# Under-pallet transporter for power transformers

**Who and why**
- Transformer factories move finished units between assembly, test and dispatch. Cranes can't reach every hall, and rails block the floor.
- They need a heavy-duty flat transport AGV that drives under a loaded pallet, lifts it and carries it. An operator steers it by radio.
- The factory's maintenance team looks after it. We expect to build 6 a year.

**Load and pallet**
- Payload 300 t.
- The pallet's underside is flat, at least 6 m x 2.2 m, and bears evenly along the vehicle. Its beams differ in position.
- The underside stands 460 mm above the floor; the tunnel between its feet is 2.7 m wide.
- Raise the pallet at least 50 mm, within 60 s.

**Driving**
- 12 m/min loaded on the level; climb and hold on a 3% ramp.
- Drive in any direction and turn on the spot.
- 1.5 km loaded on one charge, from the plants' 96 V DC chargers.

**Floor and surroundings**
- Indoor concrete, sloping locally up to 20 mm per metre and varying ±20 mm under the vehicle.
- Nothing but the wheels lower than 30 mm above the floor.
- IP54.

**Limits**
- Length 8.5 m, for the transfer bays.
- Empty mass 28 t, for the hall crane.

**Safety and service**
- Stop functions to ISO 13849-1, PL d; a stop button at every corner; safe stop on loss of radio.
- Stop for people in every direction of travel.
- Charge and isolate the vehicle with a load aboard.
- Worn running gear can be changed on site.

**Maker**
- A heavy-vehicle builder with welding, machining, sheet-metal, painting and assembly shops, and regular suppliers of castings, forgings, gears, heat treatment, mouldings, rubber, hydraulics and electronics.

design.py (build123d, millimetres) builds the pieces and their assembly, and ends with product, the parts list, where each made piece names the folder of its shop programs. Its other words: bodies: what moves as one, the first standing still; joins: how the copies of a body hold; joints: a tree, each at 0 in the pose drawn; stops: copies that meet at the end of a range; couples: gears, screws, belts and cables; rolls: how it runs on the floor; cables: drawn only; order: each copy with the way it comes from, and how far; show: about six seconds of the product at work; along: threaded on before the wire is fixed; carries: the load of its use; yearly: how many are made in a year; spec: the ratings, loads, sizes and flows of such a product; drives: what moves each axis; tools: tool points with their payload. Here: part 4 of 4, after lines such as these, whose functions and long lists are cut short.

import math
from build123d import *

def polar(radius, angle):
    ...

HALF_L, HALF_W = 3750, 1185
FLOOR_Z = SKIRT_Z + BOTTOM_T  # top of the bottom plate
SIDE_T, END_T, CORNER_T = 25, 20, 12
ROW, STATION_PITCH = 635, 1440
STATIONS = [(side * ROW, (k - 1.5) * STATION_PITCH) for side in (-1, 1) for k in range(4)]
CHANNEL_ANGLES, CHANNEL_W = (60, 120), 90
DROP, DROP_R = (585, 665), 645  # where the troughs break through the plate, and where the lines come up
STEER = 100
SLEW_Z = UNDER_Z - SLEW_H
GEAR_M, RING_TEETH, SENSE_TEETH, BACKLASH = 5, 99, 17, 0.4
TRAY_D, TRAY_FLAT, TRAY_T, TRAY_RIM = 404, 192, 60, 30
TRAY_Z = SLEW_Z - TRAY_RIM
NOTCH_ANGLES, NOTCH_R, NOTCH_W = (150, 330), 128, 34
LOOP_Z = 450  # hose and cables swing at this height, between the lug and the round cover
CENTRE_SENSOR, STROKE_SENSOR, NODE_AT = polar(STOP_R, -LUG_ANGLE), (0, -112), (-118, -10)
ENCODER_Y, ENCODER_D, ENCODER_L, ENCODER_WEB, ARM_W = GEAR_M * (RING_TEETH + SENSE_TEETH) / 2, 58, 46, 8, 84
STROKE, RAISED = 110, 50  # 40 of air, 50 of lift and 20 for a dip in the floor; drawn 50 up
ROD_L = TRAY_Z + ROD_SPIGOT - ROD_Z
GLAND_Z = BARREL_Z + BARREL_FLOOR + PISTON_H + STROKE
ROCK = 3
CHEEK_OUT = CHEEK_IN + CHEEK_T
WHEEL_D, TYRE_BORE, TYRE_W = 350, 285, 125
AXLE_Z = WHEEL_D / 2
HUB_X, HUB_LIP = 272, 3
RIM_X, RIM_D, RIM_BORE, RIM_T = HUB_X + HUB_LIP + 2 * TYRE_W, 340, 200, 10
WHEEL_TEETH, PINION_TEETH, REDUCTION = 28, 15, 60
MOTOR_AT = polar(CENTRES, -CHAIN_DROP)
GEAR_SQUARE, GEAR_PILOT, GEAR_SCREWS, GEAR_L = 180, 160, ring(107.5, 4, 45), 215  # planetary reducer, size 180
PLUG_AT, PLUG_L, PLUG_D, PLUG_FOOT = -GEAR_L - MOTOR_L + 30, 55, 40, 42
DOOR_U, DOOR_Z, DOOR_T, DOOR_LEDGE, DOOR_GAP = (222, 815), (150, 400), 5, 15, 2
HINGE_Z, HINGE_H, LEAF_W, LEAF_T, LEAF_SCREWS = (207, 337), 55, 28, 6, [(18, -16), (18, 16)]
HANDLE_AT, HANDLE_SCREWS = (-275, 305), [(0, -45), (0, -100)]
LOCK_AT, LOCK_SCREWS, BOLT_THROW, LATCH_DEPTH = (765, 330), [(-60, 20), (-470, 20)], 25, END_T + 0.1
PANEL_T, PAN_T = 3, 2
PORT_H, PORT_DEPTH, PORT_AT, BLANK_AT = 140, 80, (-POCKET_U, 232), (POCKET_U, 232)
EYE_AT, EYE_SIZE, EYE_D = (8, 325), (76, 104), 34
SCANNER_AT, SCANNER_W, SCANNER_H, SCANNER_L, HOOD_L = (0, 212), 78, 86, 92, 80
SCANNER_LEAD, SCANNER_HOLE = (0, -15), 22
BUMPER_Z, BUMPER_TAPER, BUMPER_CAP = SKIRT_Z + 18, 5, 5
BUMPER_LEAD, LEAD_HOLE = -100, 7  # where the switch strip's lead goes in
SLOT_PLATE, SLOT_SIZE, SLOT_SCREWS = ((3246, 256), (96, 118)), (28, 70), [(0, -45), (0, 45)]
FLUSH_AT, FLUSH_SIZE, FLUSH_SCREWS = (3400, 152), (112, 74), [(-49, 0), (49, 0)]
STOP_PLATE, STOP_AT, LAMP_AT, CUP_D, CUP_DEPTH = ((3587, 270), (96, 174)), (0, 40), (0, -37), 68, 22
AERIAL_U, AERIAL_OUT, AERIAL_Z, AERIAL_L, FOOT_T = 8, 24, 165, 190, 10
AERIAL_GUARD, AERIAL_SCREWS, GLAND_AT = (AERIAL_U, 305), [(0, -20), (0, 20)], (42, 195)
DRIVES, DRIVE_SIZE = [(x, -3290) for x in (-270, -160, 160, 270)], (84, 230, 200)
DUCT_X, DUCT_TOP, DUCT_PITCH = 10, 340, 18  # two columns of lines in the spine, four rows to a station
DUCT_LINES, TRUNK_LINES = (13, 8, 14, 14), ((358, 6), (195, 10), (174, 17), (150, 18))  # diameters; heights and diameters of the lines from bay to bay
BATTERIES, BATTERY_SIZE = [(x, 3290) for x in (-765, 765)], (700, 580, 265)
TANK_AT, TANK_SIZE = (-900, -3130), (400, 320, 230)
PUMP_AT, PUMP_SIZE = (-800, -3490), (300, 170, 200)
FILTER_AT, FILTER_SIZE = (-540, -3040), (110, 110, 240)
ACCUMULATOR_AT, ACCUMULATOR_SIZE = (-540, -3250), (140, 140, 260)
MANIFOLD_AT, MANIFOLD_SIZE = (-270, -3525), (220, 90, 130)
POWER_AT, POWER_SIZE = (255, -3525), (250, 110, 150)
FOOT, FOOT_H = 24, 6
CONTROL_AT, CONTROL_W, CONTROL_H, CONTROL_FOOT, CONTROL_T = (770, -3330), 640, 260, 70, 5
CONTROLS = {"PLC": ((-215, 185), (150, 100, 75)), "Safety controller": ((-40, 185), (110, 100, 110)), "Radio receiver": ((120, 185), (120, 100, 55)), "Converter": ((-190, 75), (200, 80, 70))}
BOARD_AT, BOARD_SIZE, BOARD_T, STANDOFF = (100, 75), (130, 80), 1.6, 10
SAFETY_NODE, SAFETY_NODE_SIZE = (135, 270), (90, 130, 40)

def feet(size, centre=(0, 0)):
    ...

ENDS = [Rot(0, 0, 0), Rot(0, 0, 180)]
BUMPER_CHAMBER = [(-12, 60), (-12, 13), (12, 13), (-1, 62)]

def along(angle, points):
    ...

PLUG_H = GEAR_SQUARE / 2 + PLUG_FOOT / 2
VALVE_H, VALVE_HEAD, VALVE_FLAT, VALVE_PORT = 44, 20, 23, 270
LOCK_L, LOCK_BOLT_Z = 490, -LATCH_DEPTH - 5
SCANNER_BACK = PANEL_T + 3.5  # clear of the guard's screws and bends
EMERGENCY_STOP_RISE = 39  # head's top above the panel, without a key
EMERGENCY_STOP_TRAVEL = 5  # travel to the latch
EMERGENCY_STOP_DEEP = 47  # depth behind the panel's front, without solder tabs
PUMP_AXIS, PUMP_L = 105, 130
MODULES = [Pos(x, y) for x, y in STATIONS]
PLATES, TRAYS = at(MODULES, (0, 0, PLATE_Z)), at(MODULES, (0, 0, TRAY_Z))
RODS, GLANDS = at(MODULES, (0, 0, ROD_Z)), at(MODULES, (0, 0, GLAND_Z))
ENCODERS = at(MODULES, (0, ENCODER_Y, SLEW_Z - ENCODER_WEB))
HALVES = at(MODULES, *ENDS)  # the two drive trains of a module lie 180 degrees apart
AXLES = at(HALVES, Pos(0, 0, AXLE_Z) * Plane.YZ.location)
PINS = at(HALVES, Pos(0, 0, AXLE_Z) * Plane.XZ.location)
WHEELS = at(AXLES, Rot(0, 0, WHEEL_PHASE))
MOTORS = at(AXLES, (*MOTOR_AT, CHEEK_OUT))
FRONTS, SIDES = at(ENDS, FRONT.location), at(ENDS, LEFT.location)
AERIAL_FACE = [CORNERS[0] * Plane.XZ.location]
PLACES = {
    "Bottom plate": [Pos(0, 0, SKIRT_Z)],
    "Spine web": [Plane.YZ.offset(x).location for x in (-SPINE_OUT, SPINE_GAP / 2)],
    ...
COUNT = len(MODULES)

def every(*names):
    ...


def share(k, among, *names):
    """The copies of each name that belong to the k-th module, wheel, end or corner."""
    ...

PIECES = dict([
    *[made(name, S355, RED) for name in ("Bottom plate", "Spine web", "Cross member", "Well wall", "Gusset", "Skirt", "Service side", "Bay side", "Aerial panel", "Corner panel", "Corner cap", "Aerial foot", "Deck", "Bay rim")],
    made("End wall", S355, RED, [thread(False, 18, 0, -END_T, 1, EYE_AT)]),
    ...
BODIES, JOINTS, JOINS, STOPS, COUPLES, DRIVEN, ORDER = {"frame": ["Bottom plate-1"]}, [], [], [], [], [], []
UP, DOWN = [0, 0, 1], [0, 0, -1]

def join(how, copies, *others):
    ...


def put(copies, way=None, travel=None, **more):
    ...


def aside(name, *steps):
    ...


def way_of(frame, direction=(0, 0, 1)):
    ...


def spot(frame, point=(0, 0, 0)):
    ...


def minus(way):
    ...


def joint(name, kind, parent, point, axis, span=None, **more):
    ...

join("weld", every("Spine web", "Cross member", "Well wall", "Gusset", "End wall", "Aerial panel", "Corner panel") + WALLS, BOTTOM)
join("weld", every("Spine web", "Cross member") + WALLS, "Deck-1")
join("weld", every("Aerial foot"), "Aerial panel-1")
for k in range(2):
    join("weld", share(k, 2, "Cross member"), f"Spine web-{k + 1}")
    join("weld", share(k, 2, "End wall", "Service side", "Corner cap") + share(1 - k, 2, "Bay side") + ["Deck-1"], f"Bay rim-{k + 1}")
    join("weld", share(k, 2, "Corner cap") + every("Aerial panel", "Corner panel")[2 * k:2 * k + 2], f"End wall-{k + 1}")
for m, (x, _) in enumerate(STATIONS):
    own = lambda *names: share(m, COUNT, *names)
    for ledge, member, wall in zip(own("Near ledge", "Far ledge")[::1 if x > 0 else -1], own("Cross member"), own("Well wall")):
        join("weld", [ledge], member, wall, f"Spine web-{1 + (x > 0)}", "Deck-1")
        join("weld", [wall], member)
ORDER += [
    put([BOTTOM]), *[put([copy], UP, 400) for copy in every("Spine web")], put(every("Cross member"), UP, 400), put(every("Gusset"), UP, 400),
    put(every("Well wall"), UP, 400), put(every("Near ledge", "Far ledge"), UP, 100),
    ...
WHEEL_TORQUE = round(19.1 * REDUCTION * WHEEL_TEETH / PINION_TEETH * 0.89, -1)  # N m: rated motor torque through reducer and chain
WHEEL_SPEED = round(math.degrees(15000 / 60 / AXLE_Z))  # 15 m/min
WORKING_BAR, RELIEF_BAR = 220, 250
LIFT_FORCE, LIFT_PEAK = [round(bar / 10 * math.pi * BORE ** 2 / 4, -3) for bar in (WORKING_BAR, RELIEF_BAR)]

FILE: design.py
for m, module in enumerate(MODULES):
    n = m + 1
    own = lambda *names: share(m, COUNT, *names)
    steer, sense, lift, rock = [f"{name} {n}" for name in ("steer", "encoder", "lift", "rock")]
    BODIES[steer] = own(
        "Slewing inner ring", "Tray screw", "Tray", "Stop block", "Stop dowel", "Stop screw", "Centre sensor", "Stroke sensor", "Sensor node", "Node screw",
        "Steering encoder", "Encoder screw", "Piston rod", "Rod screw", "Wear band", "Piston seal", "Holding valve", "Guide rod", "Guide screw")
    BODIES[sense] = own("Encoder shaft", "Encoder pinion", "Pinion set screw")
    BODIES[lift] = own("Barrel", "Gland", "Rod seal", "Wiper", "Breather", "Guide bush", "Pin bush")
    BODIES[rock] = own(
        "Cheek", "Rocker beam", "Rocking pin", "Pin screw", "Stub axle", "Axle screw", "Inner bearing cone", "Outer bearing cone", "Locknut", "Chain", "Drive plate",
        "Drive bolt", "Tension lug", "Jack screw", "Jack nut", "Chain guard", "Guard cover", "Guard post", "Guard screw",
        "Reducer case", "Motor stator", "Motor brake", "Motor encoder", "Reducer screw")
    # The two wheels steer the module by running against each other, so it is listed as a free hinge without a drive
    joint(steer, "hinge", "frame", spot(module, (0, 0, SLEW_Z)), UP, [-STEER, STEER])
    joint(sense, "hinge", steer, spot(ENCODERS[m]), UP)
    joint(lift, "slide", steer, spot(module, (0, 0, GLAND_Z)), DOWN, [-RAISED, STROKE - RAISED])
    joint(rock, "hinge", lift, spot(module, (0, 0, AXLE_Z)), [0, 1, 0], [-ROCK, ROCK], holds_by="load", after={lift: -35})
    STOPS += [{"joint": steer, "at": way * STEER, "between": own("Stop block", "Slewing seat")} for way in (-1, 1)]
    STOPS += [{"joint": lift, "at": -RAISED, "between": own("Piston rod", "Barrel")}, {"joint": lift, "at": STROKE - RAISED, "between": own("Piston rod", "Gland")}]
    STOPS += [{"joint": rock, "at": way * ROCK, "between": [cheek, *own("Barrel")]} for way, cheek in zip((1, -1), own("Cheek"))]
    COUPLES.append({"follows": sense, "drive": steer, "ratio": RING_TEETH / SENSE_TEETH, "between": own("Encoder pinion", "Slewing outer ring")})
    DRIVEN.append({"joint": lift, "by": own("Piston rod", "Barrel"), "rated": LIFT_FORCE, "peak": LIFT_PEAK, "speed": 2, "brake": True})  # its brake is the holding valve
    for dowel, member in zip(own("Plate dowel"), share(m, len(STATIONS), "Cross member")[::1 if STATIONS[m][0] > 0 else -1]):
        join("press", [dowel], member)
    join("weld", own("Backing ring"), *own("Round cover"))
    join("press", own("Stop dowel"), *own("Tray"))
    join("press", own("Guide bush", "Pin bush"), *own("Barrel"))
    # The rocker is preheated and welded all round: both grooves filled, a fillet of 12 inside and one of 5 outside; beads aren't drawn
    join("weld", own("Rocker beam"), *own("Cheek"))
    ORDER += [  # the seals stay whole: they are stretched or folded into their grooves, not opened
        aside(f"piston {n}", put(own("Piston rod")), put(own("Piston seal"), in_place="opened"), put(own("Wear band")[:2], [1, 0, 0], 90), put(own("Wear band")[2:], [-1, 0, 0], 90)),
        aside(f"gland {n}", put(own("Gland")), put(own("Rod seal", "Wiper"), in_place="opened")),
        aside(
            f"cylinder {n}", put(own("Barrel")), put(own("Guide bush"), UP, 60), *[put([bush], way_of(PINS[2 * m + k]), 60) for k, bush in enumerate(own("Pin bush"))],
            put([f"@piston {n}"], UP, 200), put([f"@gland {n}"], UP, 160), put(own("Breather"), UP, 20)),
        aside(f"rocker {n}", put(own("Cheek")[:1]), put(own("Rocker beam"), [-1, 0, 0], 50), put(own("Cheek")[1:], [-1, 0, 0], 50)),
        aside(
            f"tray {n}", put(own("Tray")), put(own("Slewing inner ring", "Slewing outer ring"), UP, 60), put(own("Tray screw"), UP, 90), put(own("Guide rod"), DOWN, 60),
            put(own("Guide screw", "Stop dowel", "Centre sensor", "Stroke sensor", "Sensor node"), UP, 90), put(own("Stop block"), UP, 60), put(own("Node screw", "Stop screw"), UP, 70),
            put(own("Steering encoder", "Encoder shaft"), DOWN, 70), put(own("Encoder screw"), UP, 70), put(own("Encoder pinion"), UP, 60), put(own("Pinion set screw"), [0, 1, 0], 60)),
    ]
    steps = [put([f"@rocker {n}"]), put([f"@cylinder {n}"], UP, 260)]
    for w in (2 * m, 2 * m + 1):
        one = lambda *names: share(w, 2 * COUNT, *names)
        tag, out = f"{n}{'ab'[w % 2]}", way_of(AXLES[w])
        wheel, pinion, rotor = [f"{name} {tag}" for name in ("wheel", "sprocket", "rotor")]
        BODIES[wheel] = one("Hub", "Inner bearing cup", "Outer bearing cup", "Hub seal", "Tyre", "Tyre key", "Rim", "Wheel cover", "Wheel screw", "Wheel sprocket", "Sprocket screw")
        BODIES[pinion] = one("Reducer output", "Key", "Drive sprocket", "End washer", "End screw")
        BODIES[rotor] = one("Motor rotor")
        joint(wheel, "hinge", rock, spot(AXLES[w], (0, 0, HUB_X + TYRE_W)), [1, 0, 0])
        joint(pinion, "hinge", rock, spot(MOTORS[w]), [1, 0, 0])
        joint(rotor, "hinge", rock, spot(MOTORS[w], (0, 0, -GEAR_L)), [1, 0, 0])
        COUPLES.append({"follows": pinion, "drive": wheel, "between": one("Drive sprocket", "Wheel sprocket"), "belt": one("Chain")[0]})
        COUPLES.append({"follows": rotor, "drive": pinion, "ratio": REDUCTION, "between": one("Motor rotor", "Reducer output"), "unit": True})
        DRIVEN.append({"joint": wheel, "by": one("Motor stator", "Motor rotor"), "rated": WHEEL_TORQUE, "peak": 2 * WHEEL_TORQUE, "speed": WHEEL_SPEED, "brake": True})
        join("press", one("Inner bearing cup", "Outer bearing cup", "Tyre"), *one("Hub"))  # the tyres' bands are 0.3 tight and drawn 0.09 tight; key, lip and rim hold them
        join("press", one("Hub seal"), *one("Wheel sprocket"))
        join("weld", one("Tension lug"), *one("Drive plate"))
        join("weld", one("Chain guard"), *one("Guard cover"))
        ORDER += [
            aside(f"sealed sprocket {tag}", put(one("Wheel sprocket")), put(one("Hub seal"), out, 30)),
            aside(
                f"hub {tag}", put(one("Hub")), put(one("Tyre key"), way_of(WHEELS[w], (1, 0, 0)), 20), *[put([tyre], out, 280) for tyre in one("Tyre")], put(one("Outer bearing cup", "Outer bearing cone"), out, 90),
                put(one("Inner bearing cup", "Inner bearing cone"), minus(out), 60), put([f"@sealed sprocket {tag}"], minus(out), 30), put(one("Sprocket screw"), minus(out), 100)),
            aside(f"plate {tag}", put(one("Drive plate")), put(one("Tension lug"), minus(out), 30)),
            aside(f"guard {tag}", put(one("Guard cover")), put(one("Chain guard"), minus(out), 30)),
            aside(
                f"drive {tag}", put([f"@plate {tag}"]), *[put(one(name), way_of(AXLES[w], (1, 0, 0)), 70) for name in ("Jack nut", "Jack screw")],
                put(one("Reducer case", "Reducer output", "Motor stator", "Motor rotor", "Motor brake", "Motor encoder"), minus(out), 120), put(one("Reducer screw"), out, 120),
                put(one("Key"), out, 90), put(one("Drive sprocket"), out, 90), put(one("End washer"), out, 30), put(one("End screw"), out, 60)),
        ]
    for w in (2 * m, 2 * m + 1):
        steps += [put(share(w, 2 * COUNT, "Rocking pin"), way_of(PINS[w]), 150), put(share(w, 2 * COUNT, "Pin screw"), way_of(PINS[w]), 50)]
    for w in (2 * m, 2 * m + 1):
        one = lambda *names: share(w, 2 * COUNT, *names)
        tag, out = f"{n}{'ab'[w % 2]}", way_of(AXLES[w])
        steps += [
            put(one("Stub axle"), out, 50), put(one("Axle screw"), out, 380), put([f"@drive {tag}"], way_of(AXLES[w], (1, 0, 0)), 150), put(one("Drive bolt"), out, 130),
            put([f"@hub {tag}"], out, 320), put(one("Locknut"), out, 60), put(one("Rim"), out, 30), put(one("Wheel cover"), out, 30), put(one("Wheel screw"), out, 50),
            put(one("Chain"), in_place="opened"), put(one("Guard post"), out, 100), put([f"@guard {tag}"], out, 380), put(one("Guard screw"), out, 30),
        ]
    steps += [put([f"@tray {n}"], UP, 200), put(own("Rod screw", "Holding valve"), UP, 120), put(own("Slewing seat"), UP, 60), put(own("Seat screw"), UP, 60)]
    ORDER += [aside(f"module {n}", *steps), put([f"@module {n}"], DOWN, 380), put(own("Ring screw"), UP, 70)]
    ORDER += [aside(f"cover {n}", put(own("Round cover")), put(own("Backing ring"), DOWN, 20)), put([f"@cover {n}"], UP, 40)]
ORDER += [put(every("Centre cap", "Right channel cover", "Left channel cover"), UP, 30), put(every("Cover screw"), UP, 30)]

for k in range(2):
    own = lambda *names: share(k, 2, *names)
    end, out, side, across = ("near", "far")[k], way_of(FRONTS[k]), way_of(SIDES[k]), way_of(FRONTS[k], (1, 0, 0))
    join("glue", own("Door gasket"), *own("End wall"))
    join("glue", own("Lid gasket"), *own("Bay rim"))
    join("glue", own("Duct seal"), *every("Spine web"))
    join("glue", own("Bumper"), *own("Bumper rail"))
    join("press", own("Lead bush"), *own("Bumper rail"))
    join("glue", own("Switch strip", "Bumper cap"), *own("Bumper"))
    join("weld", own("Port pan"), *own("Port frame"))
    inside = [[-220 * v for v in out], [0, 0, 350]]  # in through a lid's opening
    beside = [inside[0], [200 * v for v in across], inside[1]]
    ORDER += [put(own("Distance sensor", "Safety node"), path=beside), put(own("Safety node screw"), path=beside), put(own("Door gasket"), out, 30)]
    ORDER += [put(own("Duct seal"), path=[[150 * v for v in out], [250 * v for v in across], inside[1]])]
    for frame, pan in zip(own("Pocket frame"), own("Pocket pan")):
        join("weld", [pan], frame)
        ORDER += [aside(f"set of {frame}", put([frame]), put([pan], minus(out), 20)), put([f"@set of {frame}"], out, 70)]
    ORDER += [
        aside(f"{end} port", put(own("Port frame")), put(own("Port pan"), minus(out), 20), put(own("Charging socket"), out, 110), put(own("Charging screw"), minus(out), 30)),
        put([f"@{end} port"], out, 120), put(own("Blank plate", "Sensor plate", "Scanner guard"), out, 30), put(own("Front screw"), out, 110),
        put(own("Scanner case", "Scanner window"), out, 110), put(own("Scanner screw")[:2], minus(across), 30), put(own("Scanner screw")[2:], across, 30),
        aside(f"{end} rail", put(own("Bumper rail")), put(own("Lead bush"), minus(out), 12)), put([f"@{end} rail"], out, 30), put(own("Rail screw"), out, 30),
        aside(f"{end} bumper", put(own("Bumper")), put(own("Switch strip"), across, 2 * HALF_W + 50)), put([f"@{end} bumper"], across, 2 * HALF_W + 50),
        put(own("Bumper cap")[:1], minus(across), 30), put(own("Bumper cap")[1:], across, 30),
        aside(f"{end} side sensor", put(own("Slot plate")), put(own("Side sensor"), minus(side), 20), put(own("Side sensor screw"), side, 30)), put([f"@{end} side sensor"], side, 60),
    ]
    for c in (2 * k, 2 * k + 1):
        one = lambda *names: share(c, 4, *names)
        join("weld", one("Stop cup"), *one("Stop plate"))
        BODIES[f"stop button {c + 1}"] = one("Stop button head")
        joint(f"stop button {c + 1}", "slide", "frame", spot(PLACES["Stop button head"][c], (0, 0, EMERGENCY_STOP_RISE)), minus(side), [0, EMERGENCY_STOP_TRAVEL])
        ORDER += [
            aside(
                f"stop {c + 1}", put(one("Stop plate")), put(one("Stop cup"), minus(side), 20), put(one("Stop button body", "Stop button head"), side, 90),
                put(one("Lamp body", "Lamp lens"), side, 70), put(one("Stop button nut", "Lamp nut"), minus(side), 70), put(one("Stop button contacts"), minus(side), 40)),
            put([f"@stop {c + 1}"], side, 90),
        ]
        way = 2 * (c % 2) - 1
        door_name, catch_name = [f"{end} {('left', 'right')[c % 2]} {name}" for name in ("door", "catch")]
        leaf, case, catch, screws = [own(name) for name in (("Left door", "Handle housing", "Handle lever", "Handle screw"), ("Right door", "Lock case", "Lock bolt", "Lock screw"))[c % 2]]
        BODIES[door_name], BODIES[catch_name] = leaf + case + screws + one("Hinge door leaf", "Door screw"), catch + (own("Handle cam") if way < 0 else [])
        joint(door_name, "hinge", "frame", spot(FRONTS[k], (way * DOOR_U[1], HINGE_Z[0], LEAF_T)), [0, 0, way], [0, 180], after={catch_name: 90 if way < 0 else BOLT_THROW})
        if way < 0:
            joint(catch_name, "hinge", door_name, spot(FRONTS[k], HANDLE_AT), minus(out), [0, 90], holds_by=case + catch)
        else:
            joint(catch_name, "slide", door_name, spot(FRONTS[k], (DOOR_U[0], LOCK_AT[1], LOCK_BOLT_Z)), across, [0, BOLT_THROW], holds_by=case + catch)
        ORDER += [
            put(leaf, out, 40), put(case + catch, out, 60) if way < 0 else put(case + catch, path=inside), put(screws + BODIES[catch_name][1:], path=inside),
            put(one("Hinge wall leaf", "Hinge door leaf"), out, 30), put(one("Hinge screw", "Door screw"), out, 30),
        ]
    ORDER += [
        put(own("Middle strip", "End strip", "Bay strip", "Skirt panel", "End panel", "Small cover", "Long cover", "Pendant socket"), side, 50),
        put(own("Strip screw", "Panel screw", "Side screw", "Socket screw"), side, 40),
    ]
ORDER += [
    put(every("Aerial guard", "Cable gland"), way_of(AERIAL_FACE[0]), 40), put(every("Aerial screw"), way_of(AERIAL_FACE[0]), 60),
    put(every("Aerial"), path=[[0, 0, FOOT_T + 2], [80 * v for v in way_of(AERIAL_FACE[0])]]),
    aside(
        "controls", put(["Control panel-1"]), put(every(*CONTROLS, "Standoff"), [0, -1, 0], 40), put(every("Stop board"), [0, -1, 0], 120),
        put(every("Control screw", "Board screw"), [0, -1, 0], 130)),
    put(["@controls"], UP, 350),
    put(every("Servo drive", "Manifold", "Pump controller", "Contactor unit", "Battery", "Oil tank", "Pump unit", "Oil filter", "Accumulator"), UP, 350),
    put(every("Foot screw"), UP, 350), put(every("Lid gasket"), UP, 30), put(every("Lid spacer"), UP, 30), put(every("Lid"), UP, 30), put(every("Lid screw"), UP, 40),
]


BLACK, ORANGE, GREY, VIOLET, YELLOW = "black rubber", "orange plastic", "grey plastic", "violet plastic", "yellow plastic"
CABLES = []


def cable(d, finish, *legs):
    """Each leg is a body, a frame and the corners of the run in that frame; between two legs the cable hangs free."""
    through = []
    for body, frame, points in legs:
        points = [(frame * Pos(*p)).position for p in points]
        ways = [(b - a).normalized() for a, b in zip(points, points[1:])]
        marks = [(points[0], ways[0])]
        for corner, before, after in zip(points[1:], ways, ways[1:]):
            reach = 3.2 * d * math.tan(math.radians(before.get_angle(after)) / 2)
            marks += [(corner - before * reach, before), (corner + after * reach, after)] if reach > 0.1 else []
        through += [[body, [round(v, 2) for v in point], [round(v, 4) for v in way]] for point, way in marks + [(points[-1], ways[-1])]]
    CABLES.append({"d": d, "finish": finish, "through": through})


def fixed(d, finish, frame, *points):
    cable(d, finish, ("frame", frame, points))


def turned_round(points):
    return [(-x, -y, z) for x, y, z in points]


def terminal(name, u=0, v=0):
    """A point on the front of a unit on the control panel, and a corner in front of it."""
    (centre, size) = CONTROLS.get(name, (BOARD_AT, (*BOARD_SIZE, STANDOFF + BOARD_T)))
    x, z = CONTROL_AT[0] + centre[0] + u, FLOOR_Z + centre[1] + v
    return [(x, CONTROL_AT[1] - size[2], z), (x, -3475, z)]


LANES, TROUGH_Z = (-31, -15, 15, 31), 456.5
BUS_DIP_Z, MOTOR_DIP_Z = LOOP_Z - 12, LOOP_Z - 25  # the cables pass under the hose, inside the lug
TRAY_TOP, NOTCH_Z, NOTCH_IN = TRAY_Z + TRAY_T, TRAY_Z + TRAY_RIM / 2, 124
DRIVE_BACK, DRIVE_FRONT, DRIVE_TOP = DRIVES[0][1] + DRIVE_SIZE[1] / 2, DRIVES[0][1] - DRIVE_SIZE[1] / 2, FLOOR_Z + DRIVE_SIZE[2]
MANIFOLD_END, POWER_END = MANIFOLD_AT[0] + MANIFOLD_SIZE[0] / 2, POWER_AT[0] - POWER_SIZE[0] / 2
UNIT_FRONT, UNIT_BACK = POWER_AT[1] - POWER_SIZE[1] / 2, POWER_AT[1] + POWER_SIZE[1] / 2

SOCKET = (CHEEK_OUT + PLUG_AT - PLUG_L, MOTOR_AT[0], AXLE_Z + MOTOR_AT[1] + PLUG_H - 2)
NODE_TOP, LEAD_Z = TRAY_TOP + 18, TRAY_TOP + 10

for m, module in enumerate(MODULES):
    (x, y), steer, rock = STATIONS[m], f"steer {m + 1}", f"rock {m + 1}"
    inward, end, second = -int(math.copysign(1, x)), int(math.copysign(1, y)), abs(y) < STATION_PITCH
    entry = CHANNEL_ANGLES[inward < 0]
    lane_at = lambda r, lane, z: (*along(entry, [(r, inward * lane)])[0], z)
    round_at = lambda r, turn, z: (*polar(r, entry + inward * turn), z)
    for line, lane in enumerate(LANES):  # hose, sensor bus, and the two motors' cables
        z = DUCT_TOP - DUCT_PITCH * line
        row, column = z - 4 * DUCT_PITCH * second, DUCT_X * inward * end
        if line:
            port = DRIVES[(1 - second) if column < 0 else 2 + second][0]
            bay = [(port, DRIVE_BACK, row), (port, -3080, row), (column, -3060, row)]
        else:
            port = (MANIFOLD_AT[1] + 20 * (column < 0) - 10, 245 - 25 * second)
            bay = [(MANIFOLD_END, *port), (column, *port), (column, -3400, port[1]), (column, -3200, row)]
        run = [(u - x, v - y, w) for u, v, w in (turned_round(bay) if end > 0 else bay)]
        duct, drop = run[-1][0], lane_at(DROP_R, lane, z)
        run += [(duct, drop[1] + end * 500, row), (duct, drop[1] + end * 250, z)] if second else []
        side, radius = math.copysign(1, lane) * (inward if line == 1 else 1), (160, 75, 100, 124)[line]
        run += [(duct, drop[1], z), drop, lane_at(DROP_R, lane, TROUGH_Z), lane_at(235, lane, TROUGH_Z), lane_at(radius + 10, lane, LOOP_Z), lane_at(radius, lane + side * 55, LOOP_Z)]
        if line == 0:
            turn = (inward * (entry - VALVE_PORT)) % 360
            loop = [round_at(r, a - turn, LOOP_Z + 2) for r, a in ((210, 90), (210, 60), (190, 30))] + [round_at(r, -turn, LOOP_Z) for r in (165, VALVE_FLAT)]
            cable(DUCT_LINES[line], BLACK, ("frame", module, run), (steer, module, loop))
        elif line == 1:
            loop = [(*polar(65, 0), LOOP_Z)] * (inward < 0) + [(*polar(60, a), BUS_DIP_Z) for a in (-60, -120)]
            loop += [(NODE_AT[0] + 20, NODE_AT[1] - 60, LOOP_Z), (*NODE_AT, LOOP_Z), (*NODE_AT, NODE_TOP)]
            cable(DUCT_LINES[line], VIOLET, ("frame", module, run), (steer, module, loop))
        else:
            half = HALVES[2 * m + line - 2]
            turn = (inward * (NOTCH_ANGLES[line - 2] - entry) - 150) % 360 + 150
            if line == 2:
                loop = [round_at(65 if a < 270 else 120, a, MOTOR_DIP_Z) for a in range(180, turn - 59, 60)]
            elif inward > 0:
                loop = [round_at(100, 110, LOOP_Z), round_at(NOTCH_IN, 180, MOTOR_DIP_Z), round_at(NOTCH_IN, 225, MOTOR_DIP_Z + 7)]
            else:
                loop = [round_at(215, a, LOOP_Z) for a in range(60, turn - 59, 30)] + [round_at(NOTCH_IN + 20, turn - 30, LOOP_Z)]
            loop += [round_at(NOTCH_IN, turn, 443), round_at(NOTCH_IN, turn, NOTCH_Z), round_at(300, turn, NOTCH_Z)]
            cable(DUCT_LINES[line], ORANGE, ("frame", module, run), (steer, module, loop), (rock, half, [(SOCKET[0] - 15, *SOCKET[1:]), SOCKET]))
    notch = lambda r, z: (*along(NOTCH_ANGLES[0], [(r, -12)])[0], z)
    for points in (  # leads on the tray: encoder, centre sensor, stroke sensor, holding valve
        [(-ENCODER_D / 2, ENCODER_Y, 325), (-70, ENCODER_Y, 325), (-90, 245, 350), notch(240, 350), notch(150, 350), notch(150, LEAD_Z), (NODE_AT[0] - 8, NODE_AT[1] + 35, LEAD_Z)],
        [(CENTRE_SENSOR[0] - 8, CENTRE_SENSOR[1], LEAD_Z), (-95, CENTRE_SENSOR[1], LEAD_Z), (NODE_AT[0] - 8, -80, LEAD_Z), (NODE_AT[0] - 8, NODE_AT[1] - 35, LEAD_Z)],
        [(STROKE_SENSOR[0] - 8, STROKE_SENSOR[1], LEAD_Z), (-70, STROKE_SENSOR[1], LEAD_Z), (NODE_AT[0] + 8, -80, LEAD_Z), (NODE_AT[0] + 8, NODE_AT[1] - 35, LEAD_Z)],
        [(-18, 0, 432), (-45, 0, 432), (-70, 0, LEAD_Z), (NODE_AT[0] + 18, 0, LEAD_Z)],
    ):
        cable(4, GREY, (steer, module, points))

NODE_FACE, RUN_Y = END_T + SAFETY_NODE_SIZE[2] - HALF_L, -3645
STOP_Y, (STOP_Z, LAMP_Z) = -STOP_PLATE[0][0], [STOP_PLATE[0][1] + v for _, v in (STOP_AT, LAMP_AT)]
for frame in ENDS:
    leads = [
        *[[(side * (HALF_W + PANEL_T - CUP_DEPTH - EMERGENCY_STOP_DEEP), STOP_Y - 8, STOP_Z), (side * 1085, STOP_Y - 8, STOP_Z), (side * 1040, RUN_Y, STOP_Z - 12)] for side in (-1, 1)],
        *[[(side * (HALF_W + PANEL_T - 42), STOP_Y, LAMP_Z), (side * 1125, STOP_Y, LAMP_Z), (side * 1090, RUN_Y, 270)] for side in (-1, 1)],
        [(36 - HALF_W, -SLOT_PLATE[0][0], 262), (-1130, -SLOT_PLATE[0][0], 262), (-1130, -3610, 262), (-1080, RUN_Y, 280)],
        [(22 - HALF_W, -FLUSH_AT[0], FLUSH_AT[1]), (-1138, -FLUSH_AT[0], FLUSH_AT[1]), (-1138, RUN_Y, FLUSH_AT[1]), (-900, RUN_Y, FLUSH_AT[1]), (-800, RUN_Y, 250)],
        [(EYE_AT[0], END_T + 40 - HALF_L, EYE_AT[1]), (EYE_AT[0], RUN_Y, EYE_AT[1])],
        [(0, -HALF_L - SCANNER_BACK, SCANNER_AT[1] + SCANNER_LEAD[1]), (0, -3690, SCANNER_AT[1] + SCANNER_LEAD[1]), (0, RUN_Y, 240)],
        [(BUMPER_LEAD, -HALF_L - BUMPER_CHAMBER[1][1], BUMPER_Z), (BUMPER_LEAD, -3710, BUMPER_Z), (BUMPER_LEAD, -3710, 220), (BUMPER_LEAD + 30, RUN_Y, 235)],
    ]  # two stop buttons, two lamps, side sensor, pendant socket, distance sensor, scanner, bumper
    for lead, z in zip(leads, (300, 300, 270, 270, 280, 250, 310, 240, 230)):
        port = SAFETY_NODE[0] + math.copysign(25, lead[0][0] - SAFETY_NODE[0])
        fixed(5, YELLOW, frame, *lead, (port, RUN_Y, z), (port, NODE_FACE, z))
    for z, finish in ((PORT_AT[1] + 7.2, "red rubber"), (PORT_AT[1] - 7.2, BLACK)):  # charging socket
        fixed(14, finish, frame, (PORT_AT[0], PORT_DEPTH - PAN_T - HALF_L, z), (PORT_AT[0], -3626, z), (215, -3626, z), (215, UNIT_FRONT, z))
    x, (stud_x, stud_y) = PORT_AT[0] + 11.5, feet(MANIFOLD_SIZE, MANIFOLD_AT)[0]  # the charger's earth, to a screw in the frame
    fixed(6, "green plastic", frame, (x, PORT_DEPTH - PAN_T - HALF_L, PORT_AT[1]), (x, -3642, PORT_AT[1]), (stud_x, -3642, 200), (stud_x, stud_y, 200), (stud_x, stud_y, FLOOR_Z + FOOT_H + 10))
    for k, (x, _) in enumerate(DRIVES):  # 96 V to each twin drive
        if x > 0:
            fixed(14, ORANGE, frame, (x, UNIT_BACK, 240), (x, DRIVE_FRONT, 240))
        else:
            y = UNIT_BACK - 15 - 20 * (1 - k)
            fixed(14, ORANGE, frame, (POWER_END, y, 272), (70, y, 272), (-40, y + 40, 392), (x, -3380, 392), (x, -3380, DRIVE_TOP))
    for (a, _), (b, _) in zip(DRIVES, DRIVES[1:]):  # bus, 24 V and torque-off from drive to drive
        fixed(8, VIOLET, frame, (a + 20, -3230, DRIVE_TOP), (a + 20, -3230, 375), (b - 20, -3230, 375), (b - 20, -3230, DRIVE_TOP))
    fixed(8, VIOLET, frame, (SAFETY_NODE[0], NODE_FACE, 310), (SAFETY_NODE[0], -3620, 310), (100, -3590, 372), (100, -3330, 372), (160, -3330, 372), (160, -3330, DRIVE_TOP))
    fixed(6, GREY, frame, (SAFETY_NODE[0], NODE_FACE, 290), (SAFETY_NODE[0], -3630, 290), (-100, -3600, 345), (-140, MANIFOLD_AT[1], 345), (MANIFOLD_AT[0] + 80, MANIFOLD_AT[1], 345))

NEAR, FAR = ENDS
BATTERY_FRONT = -BATTERIES[0][1] - BATTERY_SIZE[1] / 2
(FEED_Z, FEED_D), (SIGNAL_Z, _), (HOSE_Z, HOSE_D), (POWER_Z, POWER_D) = TRUNK_LINES
for side, (z, finish) in zip((1, -1), ((190, "red rubber"), (168, BLACK))):
    for start, port in ((520, 350), (-520, 170)):
        fixed(16, finish, FAR, (start, BATTERY_FRONT, z), (start, -3650, z), (port, -3650, z), (port, UNIT_FRONT, z))
    half = lambda x: [(POWER_END, POWER_AT[1] - x * 2, POWER_Z), (x, POWER_AT[1] - x * 2, POWER_Z)]
    fixed(POWER_D, finish, NEAR, *half(DUCT_X * side), *turned_round(half(-DUCT_X * side))[::-1])
    half = lambda x: [(MANIFOLD_END, MANIFOLD_AT[1] + x * 2, HOSE_Z), (x, MANIFOLD_AT[1] + x * 2, HOSE_Z)]
    fixed(HOSE_D, BLACK, NEAR, *half(DUCT_X * side), *turned_round(half(-DUCT_X * side))[::-1])  # pressure and return between the manifolds
    x, y = DUCT_X * side, POWER_AT[1] - 25 - 5 * side
    tap = [(POWER_END, y, 225), (75 - x, y, 225), (55 - x, -3430, 225), (55 - x, -3430, FEED_Z + 40 - x), (-x, -3330, FEED_Z)]
    fixed(FEED_D, finish, NEAR, *terminal("Converter", -70 + x), (440 + x, -3450, FEED_Z), (400, x - 3420, FEED_Z), (x, x - 3420, FEED_Z), *turned_round(tap)[::-1])  # from ahead of the contactors
    port = SAFETY_NODE[0] + 25 * side
    fixed(5, VIOLET, FAR, (480 * side, BATTERY_FRONT, 290), (480 * side, RUN_Y, 290), (port, RUN_Y, 290), (port, NODE_FACE, 290))  # a pack's management board

PUMP_X, PUMP_Z, TANK_FRONT = PUMP_AT[0] + PUMP_SIZE[0] / 2 + 85, FLOOR_Z + PUMP_AXIS, TANK_AT[1] - TANK_SIZE[1] / 2
FILTER_X, MANIFOLD_IN = FILTER_AT[0], MANIFOLD_END - MANIFOLD_SIZE[0]
SUCTION_Z = FLOOR_Z + 22  # under the oil that is left at full lift
fixed(22, BLACK, NEAR, (-740, TANK_FRONT, SUCTION_Z), (-740, -3360, SUCTION_Z), (PUMP_X, -3375, PUMP_Z), (PUMP_X, PUMP_AT[1] + 45, PUMP_Z))
fixed(17, BLACK, NEAR, (PUMP_X, PUMP_AT[1], PUMP_Z + 55), (PUMP_X, PUMP_AT[1], 360), (-660, -3380, 360), (-660, FILTER_AT[1], 360), (-660, FILTER_AT[1], 180), (FILTER_X - FILTER_SIZE[0] / 2, FILTER_AT[1], 180))
fixed(17, BLACK, NEAR, (FILTER_X, FILTER_AT[1] - FILTER_SIZE[1] / 2, 180), (FILTER_X, ACCUMULATOR_AT[1] + ACCUMULATOR_SIZE[1] / 2, 180))
fixed(17, BLACK, NEAR, (-490, ACCUMULATOR_AT[1] - ACCUMULATOR_SIZE[1] / 2, 180), (-490, MANIFOLD_AT[1], 180), (MANIFOLD_IN, MANIFOLD_AT[1], 180))
fixed(17, BLACK, NEAR, (MANIFOLD_IN, MANIFOLD_AT[1], 235), (-440, MANIFOLD_AT[1], 235), (-440, -2900, 235), (-800, -2900, 235), (-800, TANK_FRONT + TANK_SIZE[1], 235))
fixed(20, ORANGE, NEAR, (330, UNIT_FRONT, 180), (330, -3660, 180), (-400, -3660, 180), (-650, -3610, 340), (-840, -3610, 340), (-840, PUMP_AT[1] - 45, 340))

for a, b in (
    (("Converter", 70), ("Stop board", -50, -20)), (("Converter", 20), ("PLC", 0, -20)), (("PLC", 50), ("Safety controller", -35)),
    (("Safety controller", 35), ("Radio receiver", -35)), (("Safety controller", 0, -20), ("Stop board", -50, 15)),
):
    fixed(6, GREY, NEAR, *terminal(*a), *terminal(*b)[::-1])
port = SAFETY_NODE[0] + 25
fixed(13, GREY, NEAR, *terminal("Converter", -20), (480, RUN_Y, 238), (port, RUN_Y, 238), (port, NODE_FACE, 238))  # 24 V for brakes and valves
fixed(6, YELLOW, NEAR, *terminal("Stop board", 50, -15), (880, -3660, 255), (port, -3660, 255), (port, NODE_FACE, 255))  # enable of drives and valves
fixed(6, VIOLET, NEAR, *terminal("PLC", -50, -20), (440, POWER_AT[1] + 20, 260), (POWER_END + POWER_SIZE[0], POWER_AT[1] + 20, 260))
fixed(10, VIOLET, NEAR, *terminal("Safety controller", 0, 20), (600, -3600, 340), (SAFETY_NODE[0], -3600, 255), (SAFETY_NODE[0], NODE_FACE, 255))
half = lambda x: [(SAFETY_NODE[0], NODE_FACE, 270), (SAFETY_NODE[0], -3635, 270), (60, -3590, 200), (x, -3430, SIGNAL_Z)]
fixed(10, VIOLET, NEAR, *half(-DUCT_X), *turned_round(half(DUCT_X))[::-1])
fixed(
    8, YELLOW, NEAR, *terminal("Stop board", 50), (800, -3590, 210), (100, -3590, 210), (DUCT_X, -3430, SIGNAL_Z),
    (DUCT_X, -POWER_AT[1] - 25, SIGNAL_Z), (-POWER_END, -POWER_AT[1] - 25, SIGNAL_Z))  # contactor coils and mirror contacts
corner = lambda u, out, z: tuple((AERIAL_FACE[0] * Pos(u, z, out)).position)
fixed(
    4, BLACK, NEAR, corner(AERIAL_U, AERIAL_OUT, AERIAL_Z - FOOT_T), corner(AERIAL_U, AERIAL_OUT, 140), corner(GLAND_AT[0], 40, 140), corner(GLAND_AT[0], 40, GLAND_AT[1]),
    corner(GLAND_AT[0], -50, GLAND_AT[1]), (-1040, -3630, 330), (-700, -3630, 385), (925, -3630, 385), *terminal("Radio receiver", 35)[::-1])

WHEEL_NAMES = [name for name in BODIES if name.startswith("wheel")]
LIFTS, STEERS = [[f"{name} {n + 1}" for n in range(COUNT)] for name in ("lift", "steer")]

product = {
    "name": "300 t low-deck transport AGV",
    "yearly": 6,
    "pieces": PIECES,
    "bodies": BODIES,
    "joins": JOINS,
    "joints": JOINTS,
    "stops": STOPS,
    "couples": COUPLES,
    "drives": DRIVEN,
    "tools": [{"on": plate, "at": spot(place), "payload_kg": 300000 / len(STATIONS)} for plate, place in zip(every("Module plate"), PLATES)],
    "rolls": {"along": [0, 1, 0], "wheels": [[name, *share(w, 2 * COUNT, "Tyre")] for w, name in enumerate(WHEEL_NAMES)]},
    # 96 V, 600 A: two packs in parallel (70 mm2, red and black) > fuse, isolator, precharge and two contactors in the far bay > its four twin
    #   drives (16 mm2, 160 A peak), and by 95 mm2 along the spine > bus bars of the near bay > its four drives, the pump's motor (25 mm2, 105 A for 53 s).
    #   The converter has a 20 A branch of its own between isolator and contactors (2.5 mm2, 12 A), so the controls live while these are open.
    #   Each end's charging socket (50 mm2, 175 A) feeds its bay's bus through a branch fuse, and its green earth lead ends
    #   on the frame. Both poles float, watched by the insulation monitor. The drives shed their heat into the bottom plate.
    # 24 V, 40 A: converter > PLC, safety controller, radio and stop board, and by 6 mm2 (31 A) > the near junction box, and by the violet bus
    #   cables > the far one and all drives. Each pack's management board reports to the far box; the drives stay off while it reports charging.
    # Each motor (40 A, 80 A peak), its brake and its encoder: one orange hybrid cable (6 mm2, M40 plug) from its module's twin drive.
    # Steering encoder, centre switch, stroke sensor, holding valve: grey leads to the tray's junction box, and its violet bus cable to the drive.
    # Stop buttons, bumper strips, scanners, side and distance sensors, lamps, pendant sockets: yellow leads to the junction box of their end,
    #   which also switches the manifold's valves. The safety controller holds the stop board's two force-guided relays in; when either drops, the
    #   contactors open and, by the yellow lead to the near box, the drives lose their enable, the brakes fall in and the holding valves close.
    #   It restarts only once the break contacts of both relays and the mirror contacts of both contactors have closed.
    # Oil, 220 bar: tank > pump > filter > accumulator > both manifolds > one hose to each cylinder's holding valve; back through the manifolds.
    # Cables and hoses are clipped every 300 mm and at both ends of each loop; clips and hose fittings aren't drawn
    "cables": CABLES,
    "order": ORDER,
    "carries": [{"on": every("Module plate"), "newtons": 300000 * 9.81 * COUNT / len(STATIONS)}],
    "spec": {
        "grams": 25e6,
        "volts": 96,
        "ip": 54,
        "loads": [{"in": "Barrel-1", "bar": RELIEF_BAR}, {"joint": "steer 1", "newton_metres": round(2 * WHEEL_TORQUE * (RIM_X - TYRE_W) / AXLE_Z, -2)}],
        "flows": [{"of": "oil", "bar": RELIEF_BAR, "in": spot(RODS[0], (0, 0, ROD_L + 40)), "out": spot(RODS[0], (0, 0, -RAISED / 2)), "bore": 6}],
    },
    "show": [
        {"move": {"roll": -1100}, "seconds": 1.7},
        {"move": dict.fromkeys(LIFTS, -RAISED), "seconds": 0.6},
        {"move": dict.fromkeys(LIFTS, 0), "seconds": 0.6},
        {"move": dict.fromkeys(STEERS, 90), "seconds": 1.1},
        {"move": dict.fromkeys(STEERS, 0), "seconds": 0.9},
        {"move": {"roll": 0}, "seconds": 1.5},
    ],
}
